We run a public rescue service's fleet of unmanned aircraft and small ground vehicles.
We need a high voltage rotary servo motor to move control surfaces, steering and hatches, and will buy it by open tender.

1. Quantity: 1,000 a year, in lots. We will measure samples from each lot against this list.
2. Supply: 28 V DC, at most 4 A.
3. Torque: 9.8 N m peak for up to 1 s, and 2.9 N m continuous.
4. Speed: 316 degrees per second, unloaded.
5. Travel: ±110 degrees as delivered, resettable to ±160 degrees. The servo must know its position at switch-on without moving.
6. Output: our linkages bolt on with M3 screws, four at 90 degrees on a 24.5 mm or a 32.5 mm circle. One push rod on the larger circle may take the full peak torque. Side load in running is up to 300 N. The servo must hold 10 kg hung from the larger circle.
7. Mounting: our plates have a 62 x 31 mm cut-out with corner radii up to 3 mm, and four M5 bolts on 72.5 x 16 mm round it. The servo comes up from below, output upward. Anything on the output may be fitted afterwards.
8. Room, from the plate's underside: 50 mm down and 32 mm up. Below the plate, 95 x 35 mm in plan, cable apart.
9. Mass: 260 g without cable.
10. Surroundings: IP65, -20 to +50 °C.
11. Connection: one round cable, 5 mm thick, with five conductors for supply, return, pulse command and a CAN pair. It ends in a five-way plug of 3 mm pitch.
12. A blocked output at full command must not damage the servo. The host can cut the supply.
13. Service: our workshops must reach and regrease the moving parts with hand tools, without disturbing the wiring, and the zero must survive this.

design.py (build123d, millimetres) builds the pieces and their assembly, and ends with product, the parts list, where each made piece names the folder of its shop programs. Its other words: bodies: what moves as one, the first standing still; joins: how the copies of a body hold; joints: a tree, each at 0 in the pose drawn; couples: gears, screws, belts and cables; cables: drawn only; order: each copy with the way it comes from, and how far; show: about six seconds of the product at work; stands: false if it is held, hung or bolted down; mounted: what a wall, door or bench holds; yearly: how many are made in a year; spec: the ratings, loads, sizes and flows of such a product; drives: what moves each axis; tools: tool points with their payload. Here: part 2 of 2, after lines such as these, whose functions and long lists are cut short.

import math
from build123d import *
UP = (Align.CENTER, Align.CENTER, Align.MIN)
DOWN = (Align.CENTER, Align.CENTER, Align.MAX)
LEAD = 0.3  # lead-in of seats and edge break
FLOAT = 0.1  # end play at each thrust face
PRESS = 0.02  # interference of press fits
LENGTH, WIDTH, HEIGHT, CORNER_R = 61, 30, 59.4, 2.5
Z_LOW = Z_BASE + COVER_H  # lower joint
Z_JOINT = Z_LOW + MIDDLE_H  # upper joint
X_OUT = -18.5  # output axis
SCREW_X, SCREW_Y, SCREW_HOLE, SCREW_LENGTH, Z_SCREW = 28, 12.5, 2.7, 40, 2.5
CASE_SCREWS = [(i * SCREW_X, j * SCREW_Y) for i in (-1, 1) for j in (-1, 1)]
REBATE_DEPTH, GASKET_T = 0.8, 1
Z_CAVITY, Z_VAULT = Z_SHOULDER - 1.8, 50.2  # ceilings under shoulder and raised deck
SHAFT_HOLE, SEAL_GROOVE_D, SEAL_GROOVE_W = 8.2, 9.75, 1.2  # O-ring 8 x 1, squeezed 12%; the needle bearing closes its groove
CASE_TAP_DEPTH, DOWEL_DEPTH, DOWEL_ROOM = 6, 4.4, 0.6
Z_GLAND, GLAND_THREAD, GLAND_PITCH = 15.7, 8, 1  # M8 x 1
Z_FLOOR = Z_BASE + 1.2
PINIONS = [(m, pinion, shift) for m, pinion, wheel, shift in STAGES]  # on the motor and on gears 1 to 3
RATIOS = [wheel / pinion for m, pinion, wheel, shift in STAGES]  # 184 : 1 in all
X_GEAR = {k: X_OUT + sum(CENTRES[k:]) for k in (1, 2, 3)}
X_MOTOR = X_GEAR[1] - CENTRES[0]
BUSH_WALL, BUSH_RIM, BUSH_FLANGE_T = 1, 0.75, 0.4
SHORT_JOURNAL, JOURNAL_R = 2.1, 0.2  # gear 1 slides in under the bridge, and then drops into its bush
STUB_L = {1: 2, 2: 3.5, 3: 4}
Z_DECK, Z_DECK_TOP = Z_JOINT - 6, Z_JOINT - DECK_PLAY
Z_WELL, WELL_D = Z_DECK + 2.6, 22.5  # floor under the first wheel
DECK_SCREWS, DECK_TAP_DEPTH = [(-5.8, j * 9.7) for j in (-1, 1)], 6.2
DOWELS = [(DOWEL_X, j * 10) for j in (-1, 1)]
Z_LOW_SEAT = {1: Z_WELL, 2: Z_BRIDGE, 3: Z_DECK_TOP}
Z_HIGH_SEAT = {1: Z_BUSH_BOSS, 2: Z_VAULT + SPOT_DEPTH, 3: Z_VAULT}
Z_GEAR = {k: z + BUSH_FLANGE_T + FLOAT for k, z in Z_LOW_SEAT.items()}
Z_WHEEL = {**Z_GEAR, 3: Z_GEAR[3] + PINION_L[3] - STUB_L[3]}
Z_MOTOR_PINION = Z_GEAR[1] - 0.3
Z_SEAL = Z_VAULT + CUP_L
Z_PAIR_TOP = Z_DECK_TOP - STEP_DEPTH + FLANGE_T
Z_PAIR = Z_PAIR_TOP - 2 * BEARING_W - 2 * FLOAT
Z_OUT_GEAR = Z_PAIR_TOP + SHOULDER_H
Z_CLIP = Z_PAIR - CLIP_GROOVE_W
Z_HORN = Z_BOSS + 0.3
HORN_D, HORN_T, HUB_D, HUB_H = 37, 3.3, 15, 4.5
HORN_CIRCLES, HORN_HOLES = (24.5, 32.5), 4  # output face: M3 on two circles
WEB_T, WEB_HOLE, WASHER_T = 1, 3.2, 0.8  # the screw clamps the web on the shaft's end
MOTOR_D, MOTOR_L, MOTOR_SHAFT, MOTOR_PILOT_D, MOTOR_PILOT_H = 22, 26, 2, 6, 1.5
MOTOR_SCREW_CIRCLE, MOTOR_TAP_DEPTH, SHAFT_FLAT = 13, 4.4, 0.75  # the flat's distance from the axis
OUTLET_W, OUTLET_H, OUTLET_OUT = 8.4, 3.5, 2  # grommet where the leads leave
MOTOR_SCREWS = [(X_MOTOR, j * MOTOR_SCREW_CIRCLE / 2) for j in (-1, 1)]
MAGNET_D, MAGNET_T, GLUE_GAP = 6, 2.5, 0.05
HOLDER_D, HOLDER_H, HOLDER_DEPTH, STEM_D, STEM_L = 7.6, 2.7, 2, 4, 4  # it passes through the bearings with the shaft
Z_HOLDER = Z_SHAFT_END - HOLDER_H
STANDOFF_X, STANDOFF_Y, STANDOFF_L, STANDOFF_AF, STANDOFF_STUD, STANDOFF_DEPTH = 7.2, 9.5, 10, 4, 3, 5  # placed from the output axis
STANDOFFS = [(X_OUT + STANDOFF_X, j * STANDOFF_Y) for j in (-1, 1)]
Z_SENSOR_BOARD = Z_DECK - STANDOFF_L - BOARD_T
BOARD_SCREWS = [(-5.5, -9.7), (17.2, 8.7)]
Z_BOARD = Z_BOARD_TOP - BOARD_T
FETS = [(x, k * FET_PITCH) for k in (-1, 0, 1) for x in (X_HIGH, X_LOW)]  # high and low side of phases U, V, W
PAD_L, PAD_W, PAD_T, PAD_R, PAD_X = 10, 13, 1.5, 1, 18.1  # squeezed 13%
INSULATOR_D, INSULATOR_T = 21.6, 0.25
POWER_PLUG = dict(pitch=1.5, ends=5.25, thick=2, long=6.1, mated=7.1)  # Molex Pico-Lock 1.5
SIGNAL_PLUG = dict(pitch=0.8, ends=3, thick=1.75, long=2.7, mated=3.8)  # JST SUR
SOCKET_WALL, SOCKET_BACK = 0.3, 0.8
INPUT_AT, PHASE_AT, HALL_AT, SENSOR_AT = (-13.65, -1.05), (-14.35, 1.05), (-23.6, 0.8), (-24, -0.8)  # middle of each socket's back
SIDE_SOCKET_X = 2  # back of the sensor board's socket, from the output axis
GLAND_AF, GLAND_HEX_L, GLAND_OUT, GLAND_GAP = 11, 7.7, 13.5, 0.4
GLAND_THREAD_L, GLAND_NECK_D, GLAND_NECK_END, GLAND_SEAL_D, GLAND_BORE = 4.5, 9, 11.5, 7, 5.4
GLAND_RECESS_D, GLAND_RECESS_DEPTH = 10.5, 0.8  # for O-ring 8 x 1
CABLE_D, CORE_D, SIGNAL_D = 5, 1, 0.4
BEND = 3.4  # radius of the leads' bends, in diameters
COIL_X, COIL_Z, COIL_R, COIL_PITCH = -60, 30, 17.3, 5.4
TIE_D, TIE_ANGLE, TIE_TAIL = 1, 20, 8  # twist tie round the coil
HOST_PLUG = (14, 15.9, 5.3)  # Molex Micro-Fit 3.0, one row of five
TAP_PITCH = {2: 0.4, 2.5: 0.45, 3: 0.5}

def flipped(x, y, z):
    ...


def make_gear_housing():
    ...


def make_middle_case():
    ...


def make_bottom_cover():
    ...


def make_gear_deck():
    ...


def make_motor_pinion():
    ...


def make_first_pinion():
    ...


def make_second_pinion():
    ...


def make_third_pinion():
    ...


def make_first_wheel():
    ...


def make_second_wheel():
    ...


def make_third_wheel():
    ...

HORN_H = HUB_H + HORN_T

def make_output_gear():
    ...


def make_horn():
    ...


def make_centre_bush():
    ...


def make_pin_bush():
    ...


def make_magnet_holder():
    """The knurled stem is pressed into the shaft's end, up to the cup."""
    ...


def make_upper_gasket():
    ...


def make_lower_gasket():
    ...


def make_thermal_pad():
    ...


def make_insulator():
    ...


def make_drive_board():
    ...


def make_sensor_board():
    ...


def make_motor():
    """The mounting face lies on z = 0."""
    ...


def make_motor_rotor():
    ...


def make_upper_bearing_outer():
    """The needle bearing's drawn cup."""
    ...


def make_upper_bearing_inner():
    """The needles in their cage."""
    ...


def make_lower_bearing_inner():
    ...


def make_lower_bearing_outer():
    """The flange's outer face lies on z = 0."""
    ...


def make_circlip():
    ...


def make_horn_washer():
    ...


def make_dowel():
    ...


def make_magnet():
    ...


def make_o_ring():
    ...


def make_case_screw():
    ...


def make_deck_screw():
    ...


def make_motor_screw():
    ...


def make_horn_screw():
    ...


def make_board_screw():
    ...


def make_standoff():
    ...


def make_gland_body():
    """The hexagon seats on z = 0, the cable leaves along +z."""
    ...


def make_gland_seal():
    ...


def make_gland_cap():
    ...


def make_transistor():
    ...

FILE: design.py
def socket(ways, pitch, ends, thick, long, mated):
    """A side-entry header, its back on z = 0 and its row along y; a slot in the wall away from the board keys the plug."""
    wide = (ways - 1) * pitch + ends
    with BuildPart() as header:
        Box(thick, wide, long, align=UP)
        with Locations((0, 0, SOCKET_BACK)):
            Box(thick - 2 * SOCKET_WALL, wide - 4 * SOCKET_WALL, long, align=UP, mode=Mode.SUBTRACT)
        with Locations((-thick / 2, 0, 2 * SOCKET_BACK)):
            Box(2 * SOCKET_WALL + 0.2, pitch + 0.1, long, align=UP, mode=Mode.SUBTRACT)
    return header.part


def plug(ways, pitch, ends, thick, long, mated):
    """The crimp housing as it sits in its socket."""
    wide = (ways - 1) * pitch + ends - 2 * SOCKET_WALL
    with BuildPart() as housing:
        with Locations((0, 0, SOCKET_BACK)):
            Box(thick - 2 * SOCKET_WALL + PRESS, wide - 2 * SOCKET_WALL + PRESS, mated - SOCKET_BACK, align=UP)
        chamfer(housing.edges().group_by(Axis.Z)[0], LEAD)
        with Locations((SOCKET_WALL - thick / 2, 0, mated)):
            Box(2 * SOCKET_WALL, pitch, mated - 2 * SOCKET_BACK - 0.2, align=DOWN)
        with Locations((0, 0, mated)):
            Box(thick - 2 * SOCKET_WALL + PRESS, wide, 0.8, align=DOWN)
    return housing.part


def make_input_socket():
    return socket(5, **POWER_PLUG)


def make_input_plug():
    return plug(5, **POWER_PLUG)


def make_phase_socket():
    return socket(3, **POWER_PLUG)


def make_phase_plug():
    return plug(3, **POWER_PLUG)


def make_hall_socket():
    return socket(5, **SIGNAL_PLUG)


def make_hall_plug():
    return plug(5, **SIGNAL_PLUG)


def make_sensor_socket():
    return socket(4, **SIGNAL_PLUG)


def make_sensor_plug():
    return plug(4, **SIGNAL_PLUG)


def make_host_plug():
    long, wide, high = HOST_PLUG
    with BuildPart() as housing:
        Box(long / 2, wide, high, align=(Align.MAX, Align.CENTER, Align.MIN))
        with BuildSketch(Plane.YZ):
            with Locations((0, high / 2)):
                with GridLocations(3, 0, 5, 1):
                    Rectangle(2.5, 2.5)
                    Rectangle(1.2, 1.2, mode=Mode.SUBTRACT)
        extrude(amount=long / 2)
        with Locations((-2, 0, high)):
            Box(4, 3, 1, align=UP)
        with Locations((1, 0, high + 1)):
            Box(long - 4, 3, 1, align=UP)  # latch
    return housing.part


# ================================================================ places
def turned(x, z, angle=0):
    return Location((x, 0, z), (0, 0, angle))


def hung(at, z, way, kind):
    """A socket under a board whose underside is at z, its mouth toward way."""
    return Plane((*at, z - kind["thick"] / 2), x_dir=(0, 0, 1), z_dir=way).location


def edge_socket(at, kind):
    return hung(at, Z_BOARD, (0, math.copysign(1, at[1]), 0), kind)


GEAR_1_TURN, MOTOR_TURN = 180 / PINIONS[1][1], 180  # so that the teeth mesh
INPUT_SOCKET_AT, PHASE_SOCKET_AT = edge_socket(INPUT_AT, POWER_PLUG), edge_socket(PHASE_AT, POWER_PLUG)
HALL_SOCKET_AT, SENSOR_SOCKET_AT = edge_socket(HALL_AT, SIGNAL_PLUG), edge_socket(SENSOR_AT, SIGNAL_PLUG)
SIDE_SOCKET_AT = hung((X_OUT + SIDE_SOCKET_X, 0), Z_SENSOR_BOARD, (-1, 0, 0), SIGNAL_PLUG)
BEARINGS_AT = [flipped(X_OUT, 0, Z_PAIR_TOP), turned(X_OUT, Z_PAIR)]
BUSHES_AT = {k: [flipped(x, 0, Z_LOW_SEAT[k] + BUSH_FLANGE_T), turned(x, Z_HIGH_SEAT[k] - BUSH_FLANGE_T)] for k, x in X_GEAR.items()}
GLAND_AT = Location((-LENGTH / 2, 0, Z_GLAND), (0, -90, 0))
HOST_PLUG_AT = Location((COIL_X - 16, 3 * COIL_PITCH, 0), (0, 0, 180))
Z_HORN_WASHER = Z_HORN + HORN_H

if __name__ == "__main__":
    centre_bush, pin_bush, o_ring, dowel, transistor = make_centre_bush(), make_pin_bush(), make_o_ring(), make_dowel(), make_transistor()
    case_screw, deck_screw, motor_screw, board_screw = make_case_screw(), make_deck_screw(), make_motor_screw(), make_board_screw()
    standoff, sensor_socket, sensor_plug = make_standoff(), make_sensor_socket(), make_sensor_plug()
    inner_ring, outer_ring = make_lower_bearing_inner(), make_lower_bearing_outer()
    assembly = Compound(children=[
        Location() * make_gear_housing(),  # Gear housing-1
        Location() * make_middle_case(),  # Middle case-1
        Location() * make_bottom_cover(),  # Bottom cover-1
        Location() * make_gear_deck(),  # Gear deck-1
        Location((0, 0, Z_JOINT + (REBATE_DEPTH - GASKET_T) / 2)) * make_upper_gasket(),  # Upper gasket-1
        Location((0, 0, Z_LOW - (REBATE_DEPTH + GASKET_T) / 2)) * make_lower_gasket(),  # Lower gasket-1
        *[flipped(x, y, Z_SCREW) * case_screw for x, y in CASE_SCREWS],  # Case screw
        *[Location((x, y, Z_WELL)) * deck_screw for x, y in DECK_SCREWS],  # Deck screw
        *[Location((x, y, Z_DECK_TOP - DOWEL_DEPTH)) * dowel for x, y in DOWELS],  # Dowel
        turned(X_MOTOR, Z_DECK) * make_motor(),  # Motor-1
        turned(X_MOTOR, Z_DECK, MOTOR_TURN) * make_motor_rotor(),  # Motor rotor-1
        turned(X_MOTOR, Z_MOTOR_PINION, MOTOR_TURN) * make_motor_pinion(),  # Motor pinion-1
        *[Location((x, y, Z_WELL)) * motor_screw for x, y in MOTOR_SCREWS],  # Motor screw
        *[place * centre_bush for place in BUSHES_AT[3]],  # Centre bush
        *[place * pin_bush for place in BUSHES_AT[1] + BUSHES_AT[2]],  # Pin bush
        turned(X_GEAR[1], Z_WHEEL[1], GEAR_1_TURN) * make_first_wheel(),  # First wheel-1
        turned(X_GEAR[1], Z_GEAR[1], GEAR_1_TURN) * make_first_pinion(),  # First pinion-1
        turned(X_GEAR[2], Z_WHEEL[2]) * make_second_wheel(),  # Second wheel-1
        turned(X_GEAR[2], Z_GEAR[2]) * make_second_pinion(),  # Second pinion-1
        turned(X_GEAR[3], Z_WHEEL[3]) * make_third_wheel(),  # Third wheel-1
        turned(X_GEAR[3], Z_GEAR[3]) * make_third_pinion(),  # Third pinion-1
        turned(X_OUT, Z_OUT_GEAR) * make_output_gear(),  # Output gear-1
        *[place * inner_ring for place in BEARINGS_AT],  # Lower bearing inner
        *[place * outer_ring for place in BEARINGS_AT],  # Lower bearing outer
        turned(X_OUT, Z_CLIP, 90) * make_circlip(),  # Circlip-1
        turned(X_OUT, Z_VAULT) * make_upper_bearing_inner(),  # Upper bearing inner-1
        turned(X_OUT, Z_VAULT) * make_upper_bearing_outer(),  # Upper bearing outer-1
        turned(X_OUT, Z_SEAL + SEAL_GROOVE_W / 2) * o_ring,  # O-ring-1
        turned(X_OUT, Z_HORN) * make_horn(),  # Horn-1
        turned(X_OUT, Z_HORN_WASHER) * make_horn_washer(),  # Horn washer-1
        turned(X_OUT, Z_HORN_WASHER + WASHER_T) * make_horn_screw(),  # Horn screw-1
        turned(X_OUT, Z_HOLDER) * make_magnet_holder(),  # Magnet holder-1
        turned(X_OUT, Z_HOLDER + HOLDER_DEPTH - MAGNET_T) * make_magnet(),  # Magnet-1
        *[flipped(x, y, Z_DECK) * standoff for x, y in STANDOFFS],  # Standoff
        turned(X_OUT, Z_SENSOR_BOARD) * make_sensor_board(),  # Sensor board-1
        *[flipped(x, y, Z_SENSOR_BOARD) * board_screw for x, y in STANDOFFS],  # Board screw
        turned(0, Z_BOARD) * make_drive_board(),  # Drive board-1
        *[flipped(x, y, Z_BOARD) * board_screw for x, y in BOARD_SCREWS],  # Board screw
        *[flipped(x, y, Z_BOARD) * transistor for x, y in FETS],  # Transistor
        turned(PAD_X, Z_FLOOR) * make_thermal_pad(),  # Thermal pad-1
        turned(X_MOTOR, Z_DECK - MOTOR_L - INSULATOR_T) * make_insulator(),  # Insulator-1
        INPUT_SOCKET_AT * make_input_socket(),  # Input socket-1
        INPUT_SOCKET_AT * make_input_plug(),  # Input plug-1
        PHASE_SOCKET_AT * make_phase_socket(),  # Phase socket-1
        PHASE_SOCKET_AT * make_phase_plug(),  # Phase plug-1
        HALL_SOCKET_AT * make_hall_socket(),  # Hall socket-1
        HALL_SOCKET_AT * make_hall_plug(),  # Hall plug-1
        *[place * sensor_socket for place in (SIDE_SOCKET_AT, SENSOR_SOCKET_AT)],  # Sensor socket
        *[place * sensor_plug for place in (SIDE_SOCKET_AT, SENSOR_SOCKET_AT)],  # Sensor plug
        GLAND_AT * make_gland_body(),  # Gland body-1
        GLAND_AT * make_gland_seal(),  # Gland seal-1
        GLAND_AT * make_gland_cap(),  # Gland cap-1
        GLAND_AT * Location((0, 0, GLAND_RECESS_DEPTH / 2)) * o_ring,  # O-ring-2
        HOST_PLUG_AT * make_host_plug(),  # Host plug-1
    ])


# ================================================================ leads
def wire(d, colour, *points):
    return {"d": d, "finish": f"{colour} plastic", "through": [["case", list(at), list(way)] for at, way in points]}


def row(ways, kind):
    """Where the contacts of a plug lie along its row."""
    return [(k - (ways - 1) / 2) * kind["pitch"] for k in range(ways)]


def lead(d, colour, *corners):
    """Straight runs from corner to corner, with round bends."""
    corners = [Vector(corner) for corner in corners]
    ways = [(b - a).normalized() for a, b in zip(corners, corners[1:])]
    points = [(corners[0], ways[0])]
    for corner, into, out in zip(corners[1:], ways, ways[1:]):
        back = BEND * d * math.tan(math.radians(into.get_angle(out)) / 2)
        points += [(corner - into * back, into), (corner + out * back, out)]
    return wire(d, colour, *points, (corners[-1], ways[-1]))


def down_to_plug(d, at, kind, along, z):
    """A lead's last corners: from height z down past the drive board's edge, and in under it."""
    side, x, low = math.copysign(1, at[1]), at[0] + along, Z_BOARD - kind["thick"] / 2
    end = at[1] + side * kind["mated"]
    beside = end + side * (BEND * d + 0.2)
    return (x, beside, z), (x, beside, low), (x, end, low)


X_JACKET = -LENGTH / 2 + GLAND_THREAD_L  # the jacket ends at the gland's inner end
X_OUTLET, Z_OUTLET = X_MOTOR - MOTOR_D / 2 - 1.2, Z_DECK - MOTOR_L + OUTLET_H
X_SIDE_PLUG, Z_SIDE_PLUG = SIDE_SOCKET_AT.position.X - SIGNAL_PLUG["mated"], SIDE_SOCKET_AT.position.Z
Z_PHASE_LOOP, Z_HALL_LOOP = 17, 12  # the loops give each plug the slack to slide in


def coil_point(turn):
    """The cable's coil beside the gland: it starts at the bottom, and widens between 0.6 and 1.6 turns."""
    first = COIL_Z - Z_GLAND + 1.6
    r, a = first + (COIL_R - first) * min(max(turn - 0.6, 0), 1), 2 * math.pi * turn
    return (COIL_X - r * math.sin(a), COIL_PITCH * turn, COIL_Z - r * math.cos(a)), (-math.cos(a), COIL_PITCH / (2 * math.pi * r), math.sin(a))


def twist_tie():
    """Once round the coil's three turns, with its tail toward the case."""
    radial, along = Vector(1, 0, 0).rotate(Axis.Y, -TIE_ANGLE), Vector(0, 1, 0)
    middle = Vector(COIL_X, 1.7 * COIL_PITCH, COIL_Z) + radial * (COIL_R - TIE_D)
    out, side = radial * (CABLE_D - TIE_D), along * (1.6 * COIL_PITCH)
    knot = middle + out - side / 2
    return wire(TIE_D, "black", (knot, -along), (middle - side, -radial), (middle - out, along), (middle + side, radial), (middle + out, -along),
                (knot + Vector(TIE_TAIL / 2, -TIE_TAIL / 2, -TIE_D), (1, 0, 0)), (knot + Vector(TIE_TAIL, -TIE_TAIL / 2, -TIE_D), (1, 0, 0)))


def core(colour, along, stagger):
    """From the jacket's end across the bay to the input plug."""
    y, z = along / 2.2, Z_GLAND + stagger
    return lead(CORE_D, colour, (X_JACKET, y, z), (INPUT_AT[0] + along, y, z), *down_to_plug(CORE_D, INPUT_AT, POWER_PLUG, along, z))


def motor_lead(d, colour, y, at, kind, along, top):
    """Up from the motor's grommet, and over to its plug."""
    return lead(d, colour, (X_OUTLET, y, Z_OUTLET), (X_OUTLET, y, top), *down_to_plug(d, at, kind, along, top))


def sensor_lead(colour, along):
    return lead(SIGNAL_D, colour, (X_SIDE_PLUG, -along, Z_SIDE_PLUG), (SENSOR_AT[0] + along, -along, Z_SIDE_PLUG), *down_to_plug(SIGNAL_D, SENSOR_AT, SIGNAL_PLUG, along, Z_SIDE_PLUG))


main_cable = wire(CABLE_D, "#9aa3b0", ((X_JACKET, 0, Z_GLAND), (-1, 0, 0)), ((-LENGTH / 2 - GLAND_OUT, 0, Z_GLAND), (-1, 0, 0)),
                  *[coil_point(k / 8) for k in range(23)], (HOST_PLUG_AT.position + Vector(HOST_PLUG[0] / 2, 0, HOST_PLUG[2] / 2), (-1, 0, 0)))
cores = [core(colour, along, 0.45 * (-1) ** k) for k, (along, colour) in enumerate(zip(row(5, POWER_PLUG), ("red", "black", "white", "yellow", "green")))]
phase_leads = [motor_lead(CORE_D, colour, 1.1 * (k + 1), PHASE_AT, POWER_PLUG, along, Z_PHASE_LOOP - 1.1 * k)
               for k, (along, colour) in enumerate(zip(row(3, POWER_PLUG), ("yellow", "red", "blue")))]
hall_leads = [motor_lead(SIGNAL_D, colour, along - 1.8, HALL_AT, SIGNAL_PLUG, along, Z_HALL_LOOP) for along, colour in zip(row(5, SIGNAL_PLUG), ("red", "green", "blue", "white", "black"))]
sensor_leads = [sensor_lead(colour, along) for along, colour in zip(row(4, SIGNAL_PLUG), ("yellow", "white", "black", "red"))]


# ================================================================ product
def made(folder, material, finish, **more):
    return {"folder": folder, "material": material, "finish": finish, **more}


def bought(name, material, finish, grams, **more):
    return {"bought": name, "material": material, "finish": finish, "grams": grams, **more}


def thread(male, d, start, end, pitch=None):
    return {"male": male, "d": d, "pitch": pitch or TAP_PITCH[d], "from": list(start), "to": list(end)}


def copies(name, *numbers):
    return [f"{name}-{n}" for n in numbers]


def above(*names, travel=30):
    return {"put": list(names), "from": [0, 0, 1], "travel": travel}


def below(*names, travel=30):
    return {"put": list(names), "from": [0, 0, -1], "travel": travel}


def beside(*names, way=(-1, 0, 0), travel=20):
    return {"put": list(names), "from": list(way), "travel": travel}


def hinge(name, x, z, **more):
    return {"name": name, "type": "hinge", "on": "case", "moves": name, "at": [x, 0, z], "axis": [0, 0, 1], **more}


MAGNESIUM = "magnesium AZ80A-T5"
ALUMINIUM, HARD_ALUMINIUM, GEAR_STEEL = "aluminium 6061-T6", "aluminium 7075-T6", "case-hardening steel 16MnCr5"
MOTOR = "brushless motor 22 x 26 with Hall sensors, wound with 15% fewer turns: 28 V, 11400 rpm, 23.4 mNm/A, 6.4 ohm, 3.1 A peak, 18 W"
NEEDLE_BEARING, BALL_BEARING = "drawn cup needle bearing HK0808, 8 x 12 x 8", "flanged ball bearing F688ZZ, 8 x 16 x 5, greased"
GLAND = "brass cable gland M8 x 1, cable 3 to 5 mm, IP68"
RANGE, USUAL_TRAVEL = 180, 110  # there is no stop: the angle chip reads a full turn, and the controller sets the travel

product = {
    "name": "28 V brushless rotary servo, 9.8 N m",
    "yearly": 1000,
    "pieces": {
        "Gear housing": made("gear_housing", MAGNESIUM, "#2b3436 painted anodised magnesium"),
        "Middle case": made("middle_case", MAGNESIUM, "#e0364f painted anodised magnesium", inside="grey"),  # anodised all over, painted outside and in the grooves
        "Bottom cover": made("bottom_cover", ALUMINIUM, "#2b3436 anodised aluminium"),
        "Gear deck": made("gear_deck", HARD_ALUMINIUM, "aluminium"),
        "Horn": made("horn", HARD_ALUMINIUM, "aluminium"),
        "Output gear": made("output_gear", GEAR_STEEL, "nickel-plated"),
        "Third wheel": made("third_wheel", GEAR_STEEL, "steel"),
        "Third pinion": made("third_pinion", GEAR_STEEL, "steel"),
        "Second wheel": made("second_wheel", GEAR_STEEL, "steel"),
        "Second pinion": made("second_pinion", GEAR_STEEL, "steel"),
        "First wheel": made("first_wheel", GEAR_STEEL, "steel"),
        "First pinion": made("first_pinion", GEAR_STEEL, "steel"),
        "Motor pinion": made("motor_pinion", GEAR_STEEL, "steel"),
        "Centre bush": made("centre_bush", "phosphor bronze", "bronze"),
        "Pin bush": made("pin_bush", "phosphor bronze", "bronze"),
        "Magnet holder": made("magnet_holder", "brass C360", "brass"),
        "Upper gasket": made("upper_gasket", "silicone", "#3fae98 rubber"),
        "Lower gasket": made("lower_gasket", "silicone", "#3fae98 rubber"),
        "Thermal pad": made("thermal_pad", "silicone", "light blue rubber"),  # a ceramic-filled gap pad
        "Insulator": made("insulator", "PET", "white plastic"),
        "Drive board": made("drive_board", "FR4", "green"),
        "Sensor board": made("sensor_board", "FR4", "green"),
        "Motor": bought(MOTOR, "steel", "steel", 41, threads=[thread(False, 2, (0, y, 0), (0, y, -MOTOR_TAP_DEPTH)) for x, y in MOTOR_SCREWS]),
        "Motor rotor": bought(MOTOR, "steel", "steel", 10),
        "Upper bearing inner": bought(NEEDLE_BEARING, "bearing steel 100Cr6 needles in a steel cage", "bright steel", 1.22),
        "Upper bearing outer": bought(NEEDLE_BEARING, "case-hardened sheet steel", "bright steel", 1.49),
        "Lower bearing inner": bought(BALL_BEARING, "bearing steel 100Cr6", "bright steel", 1.2),
        "Lower bearing outer": bought(BALL_BEARING, "bearing steel 100Cr6", "bright steel", 3),
        "Circlip": bought("shaft circlip DIN 471 8 x 0.8, groove 7.6 x 0.9", "spring steel", "blackened spring steel", 0.235, flexible=True),
        "Dowel": bought("hardened dowel pin 2.5 m6 x 8, steel, ISO 8734", "hardened steel, 60 HRC", "ground steel", 0.3),
        "O-ring": {"bought": "ORING 8x1", "material": "rubber NBR"},
        "Magnet": {"bought": "MAGNET 6x2.5"},  # magnetised across its diameter
        # screws, standoffs and gland go in with removable thread-locking compound
        "Case screw": {"bought": "ISO4762 M2.5x40", "material": "stainless steel A2", "finish": "stainless steel"},
        "Deck screw": {"bought": "ISO4762 M2x8"},
        "Motor screw": {"bought": "ISO4762 M2x6"},
        "Board screw": {"bought": "ISO7045 M2x4"},
        "Horn screw": {"bought": "ISO7380 M3x5", "material": "stainless steel A2", "finish": "stainless steel"},
        "Horn washer": bought("large washer ISO7093 M3, 9 x 0.8, stainless steel A2", "stainless steel A2", "stainless steel", 0.35),
        "Standoff": bought("male-female hexagon standoff M2 x 10 + 3, 4 across flats, brass", "brass", "brass", 1.13,
                           threads=[thread(True, 2, (0, 0, 0), (0, 0, -STANDOFF_STUD)), thread(False, 2, (0, 0, STANDOFF_L), (0, 0, STANDOFF_L - STANDOFF_DEPTH))]),
        "Gland body": bought(GLAND, "brass", "nickel-plated", 6, threads=[thread(True, GLAND_THREAD, (0, 0, 0), (0, 0, -GLAND_THREAD_L), GLAND_PITCH)]),
        "Gland seal": bought(GLAND, "rubber", "black", 0.1),
        "Gland cap": bought(GLAND, "brass", "nickel-plated", 1.9),
        "Transistor": bought("MOSFET CSD18543Q3A, 60 V, 8 milliohm", "epoxy", "black plastic", 0.03),
        "Input socket": bought("socket Molex Pico-Lock 504050, 5 ways, 150 V, 3.5 A", "PA6", "black plastic", 0.2),
        "Input plug": bought("plug Molex Pico-Lock 504051, 5 ways, 150 V, 3.5 A", "PA6", "black plastic", 0.15),
        "Phase socket": bought("socket Molex Pico-Lock 504050, 3 ways, 150 V, 3.5 A", "PA6", "black plastic", 0.15),
        "Phase plug": bought("plug Molex Pico-Lock 504051, 3 ways, 150 V, 3.5 A", "PA6", "black plastic", 0.1),
        "Hall socket": bought("socket JST SM05B-SURS, 5 ways, 30 V, 0.5 A", "PA6", "beige plastic", 0.05),
        "Hall plug": bought("plug JST 05SUR-32S, 5 ways, 30 V, 0.5 A", "PA6", "white plastic", 0.03),
        "Sensor socket": bought("socket JST SM04B-SURS, 4 ways, 30 V, 0.5 A", "PA6", "beige plastic", 0.04),
        "Sensor plug": bought("plug JST 04SUR-32S, 4 ways, 30 V, 0.5 A", "PA6", "white plastic", 0.03),
        "Host plug": bought("plug Molex Micro-Fit 43645, 5 ways, 250 V, 5 A", "PA6", "black plastic", 1),
    },
    "bodies": {
        "case": ["Gear housing-1"],
        "output": ["Output gear-1", "Horn-1", "Horn washer-1", "Horn screw-1", "Upper bearing inner-1", *copies("Lower bearing inner", 1, 2), "Circlip-1", "Magnet holder-1", "Magnet-1"],
        "third gear": ["Third wheel-1", "Third pinion-1"],
        "second gear": ["Second wheel-1", "Second pinion-1"],
        "first gear": ["First wheel-1", "First pinion-1"],
        "rotor": ["Motor rotor-1", "Motor pinion-1"],
    },
    "joins": [
        *[[f"{gear} wheel-1", f"{gear} pinion-1", "press"] for gear in ("First", "Second", "Third")],
        ["Motor pinion-1", "Motor rotor-1", "glue"],  # retaining compound; the flat carries the torque
        *[[piece, "Gear deck-1", "press"] for piece in ("Centre bush-1", *copies("Pin bush", 1, 3), *copies("Dowel", 1, 2), *copies("Lower bearing outer", 1, 2))],
        *[[piece, "Gear housing-1", "press"] for piece in ("Centre bush-2", *copies("Pin bush", 2, 4), "Upper bearing outer-1")],
        ["Circlip-1", "Output gear-1", "snap"],  # the inner rings are a push fit, so that the output gear lifts out with its magnet
        ["Magnet holder-1", "Output gear-1", "press"],
        ["Magnet-1", "Magnet holder-1", "glue"],
        ["Insulator-1", "Motor-1", "glue"],  # self-adhesive
        ["Thermal pad-1", "Bottom cover-1", "glue"],  # self-adhesive on one side
        *[[piece, "Drive board-1", "solder"] for piece in ("Input socket-1", "Phase socket-1", "Hall socket-1", "Sensor socket-2", *copies("Transistor", 1, 2, 3, 4, 5, 6))],
        ["Sensor socket-1", "Sensor board-1", "solder"],
        *[[f"{name} plug-{n}", f"{name} socket-{n}", "press"] for name, n in (("Input", 1), ("Phase", 1), ("Hall", 1), ("Sensor", 1), ("Sensor", 2))],  # the input and phase plugs also latch
    ],
    "joints": [
        hinge("output", X_OUT, Z_VAULT, range=[-RANGE, RANGE]),
        hinge("third gear", X_GEAR[3], Z_WHEEL[3]),
        hinge("second gear", X_GEAR[2], Z_WHEEL[2] + STUB_L[2]),
        hinge("first gear", X_GEAR[1], Z_WHEEL[1] + STUB_L[1]),
        hinge("rotor", X_MOTOR, Z_DECK),
    ],
    "couples": [
        {"follows": "third gear", "drive": "output", "ratio": -RATIOS[3], "between": ["Third pinion-1", "Output gear-1"]},
        {"follows": "second gear", "drive": "third gear", "ratio": -RATIOS[2], "between": ["Second pinion-1", "Third wheel-1"]},
        {"follows": "first gear", "drive": "second gear", "ratio": -RATIOS[1], "between": ["First pinion-1", "Second wheel-1"]},
        {"follows": "rotor", "drive": "first gear", "ratio": -RATIOS[0], "between": ["Motor pinion-1", "First wheel-1"]},
    ],
    # 3.5 A x 23.4 mN m/A x 184 gives 9.8 N m down to an efficiency of 0.65; greased, the train has 0.74, which takes 3.1 A and leaves the peak to a winding at 130 C
    "drives": [{"joint": "output", "by": ["Motor-1", "Motor rotor-1"], "rated": 2.9, "peak": 9.8, "speed": 316, "brake": False}],
    "tools": [{"on": "Horn-1", "at": [X_OUT + HORN_CIRCLES[1] / 2, 0, Z_HORN + HORN_H], "payload_kg": 10}],
    # Rails:
    #   28 V, 3.1 A peak: host plug, grey cable, input plug J1, 3.5 A fuse F1, surge clamp D1, bridge Q1 to Q6
    #   6 V, 0.1 A: step-down U3 from 28 V, for gate driver U2
    #   3.3 V, 0.07 A: regulator U4 from 6 V, for controller U1, current amplifier U5, CAN transceiver U6, Hall sensors and angle chip
    # Motor: bridge Q1 to Q6 (60 V), shunt R1, phase plug J2 (3.5 A), three 24 AWG leads
    #   U1 limits the current to what gives 9.8 N m on test, at most 3.5 A. It sums the shunt's I2t on top of thermistor R14 under the motor,
    #   cuts a stall back to some 0.9 A after 1 s, and switches the bridge off at a reckoned 125 C in the winding. F1 is for short circuits only.
    # Hall sensors: timer inputs of U1, Hall plug J3, five leads
    # Angle chip on the sensor board: I2C of U1, sensor plugs at J4, four leads
    # Command: pulse input and CAN pair in the grey cable, J1, timed by crystal Y1. No brake and no stop button: the host cuts the 28 V.
    "cables": [main_cable, twist_tie(), *cores, *phase_leads, *hall_leads, *sensor_leads],
    # Lubricant: 2 g of lithium grease NLGI 2 with MoS2, on all teeth and journals as each gear goes in, in the blind ends of the bush seats,
    # in the needle bearing, on the shaft's O-ring and on the spline
    "order": [
        {"group": "housing", "steps": [{"put": ["Gear housing-1"]}, below("O-ring-1"), below("Upper bearing outer-1", "Upper bearing inner-1"), below("Centre bush-2", *copies("Pin bush", 2, 4))]},
        {"group": "motor", "steps": [{"put": ["Motor-1", "Motor rotor-1"]}, above("Motor pinion-1"), below("Insulator-1")]},
        {"group": "first gear", "steps": [{"put": ["First pinion-1"]}, below("First wheel-1")]},
        {"group": "second gear", "steps": [{"put": ["Second pinion-1"]}, below("Second wheel-1")]},
        {"group": "third gear", "steps": [{"put": ["Third pinion-1"]}, above("Third wheel-1")]},
        {"group": "output", "steps": [{"put": ["Output gear-1"]}, below("Magnet holder-1"), below("Magnet-1")]},
        {"group": "sensor", "steps": [{"put": ["Sensor board-1"]}, below("Sensor socket-1"), beside("Sensor plug-1")]},
        {"group": "deck", "steps": [
            {"put": ["Gear deck-1"]},
            above("Centre bush-1", "Pin bush-3", "Pin bush-1", *copies("Dowel", 1, 2)),
            above("Lower bearing outer-1", "Lower bearing inner-1"),
            below("Lower bearing outer-2", "Lower bearing inner-2"),
            {"put": ["@first gear"], "path": [[0, 0, SHORT_JOURNAL - FLOAT / 2], [30, 0, 0]]},
            above("@output"),
            below("Circlip-1"),
            below("Standoff-1", "Standoff-2"),
            below("@sensor"),
            below("Board screw-1", "Board screw-2"),
            below("@motor"),
            above("Motor screw-1", "Motor screw-2")]},
        {"group": "drive", "steps": [{"put": ["Drive board-1"]}, below(*copies("Transistor", 1, 2, 3, 4, 5, 6), "Input socket-1", "Phase socket-1", "Hall socket-1", "Sensor socket-2")]},
        {"group": "cover", "steps": [{"put": ["Bottom cover-1"]}, above("Thermal pad-1"), above("Lower gasket-1")]},
        {"put": ["Middle case-1"]},
        beside("O-ring-2"),
        beside("Gland body-1", "Gland seal-1", "Gland cap-1"),
        above("@deck", travel=45),
        above("Deck screw-1", "Deck screw-2"),
        below("@drive"),
        below("Board screw-3", "Board screw-4"),
        beside("Input plug-1", "Sensor plug-2", way=(0, -1, 0)),
        beside("Phase plug-1", "Hall plug-1", way=(0, 1, 0)),
        above("@second gear"),
        above("@third gear"),
        above("Upper gasket-1"),
        above("@housing", travel=40),
        below("@cover"),
        below(*copies("Case screw", 1, 2, 3, 4), travel=50),
        above("Horn-1"),
        above("Horn washer-1"),
        above("Horn screw-1"),
        above("Host plug-1"),
    ],
    "show": [
        {"move": {"output": 60}, "seconds": 0.8},
        {"move": {"output": -60}, "seconds": 1.2},
        {"move": {"output": USUAL_TRAVEL}, "seconds": 1.4},
        {"move": {"output": -USUAL_TRAVEL}, "seconds": 1.8},
        {"move": {"output": 0}, "seconds": 1},
    ],
    "stands": False,
    "mounted": ["Gear housing-1"],
    "spec": {
        "grams": 260, "volts": 28,
        "loads": [{"joint": "output", "newton_metres": 9.8}, {"on": "Horn-1", "newtons": 300, "way": [0, 1, 0], "at": [X_OUT, 0, Z_HORN + HUB_H]}],
    },
}
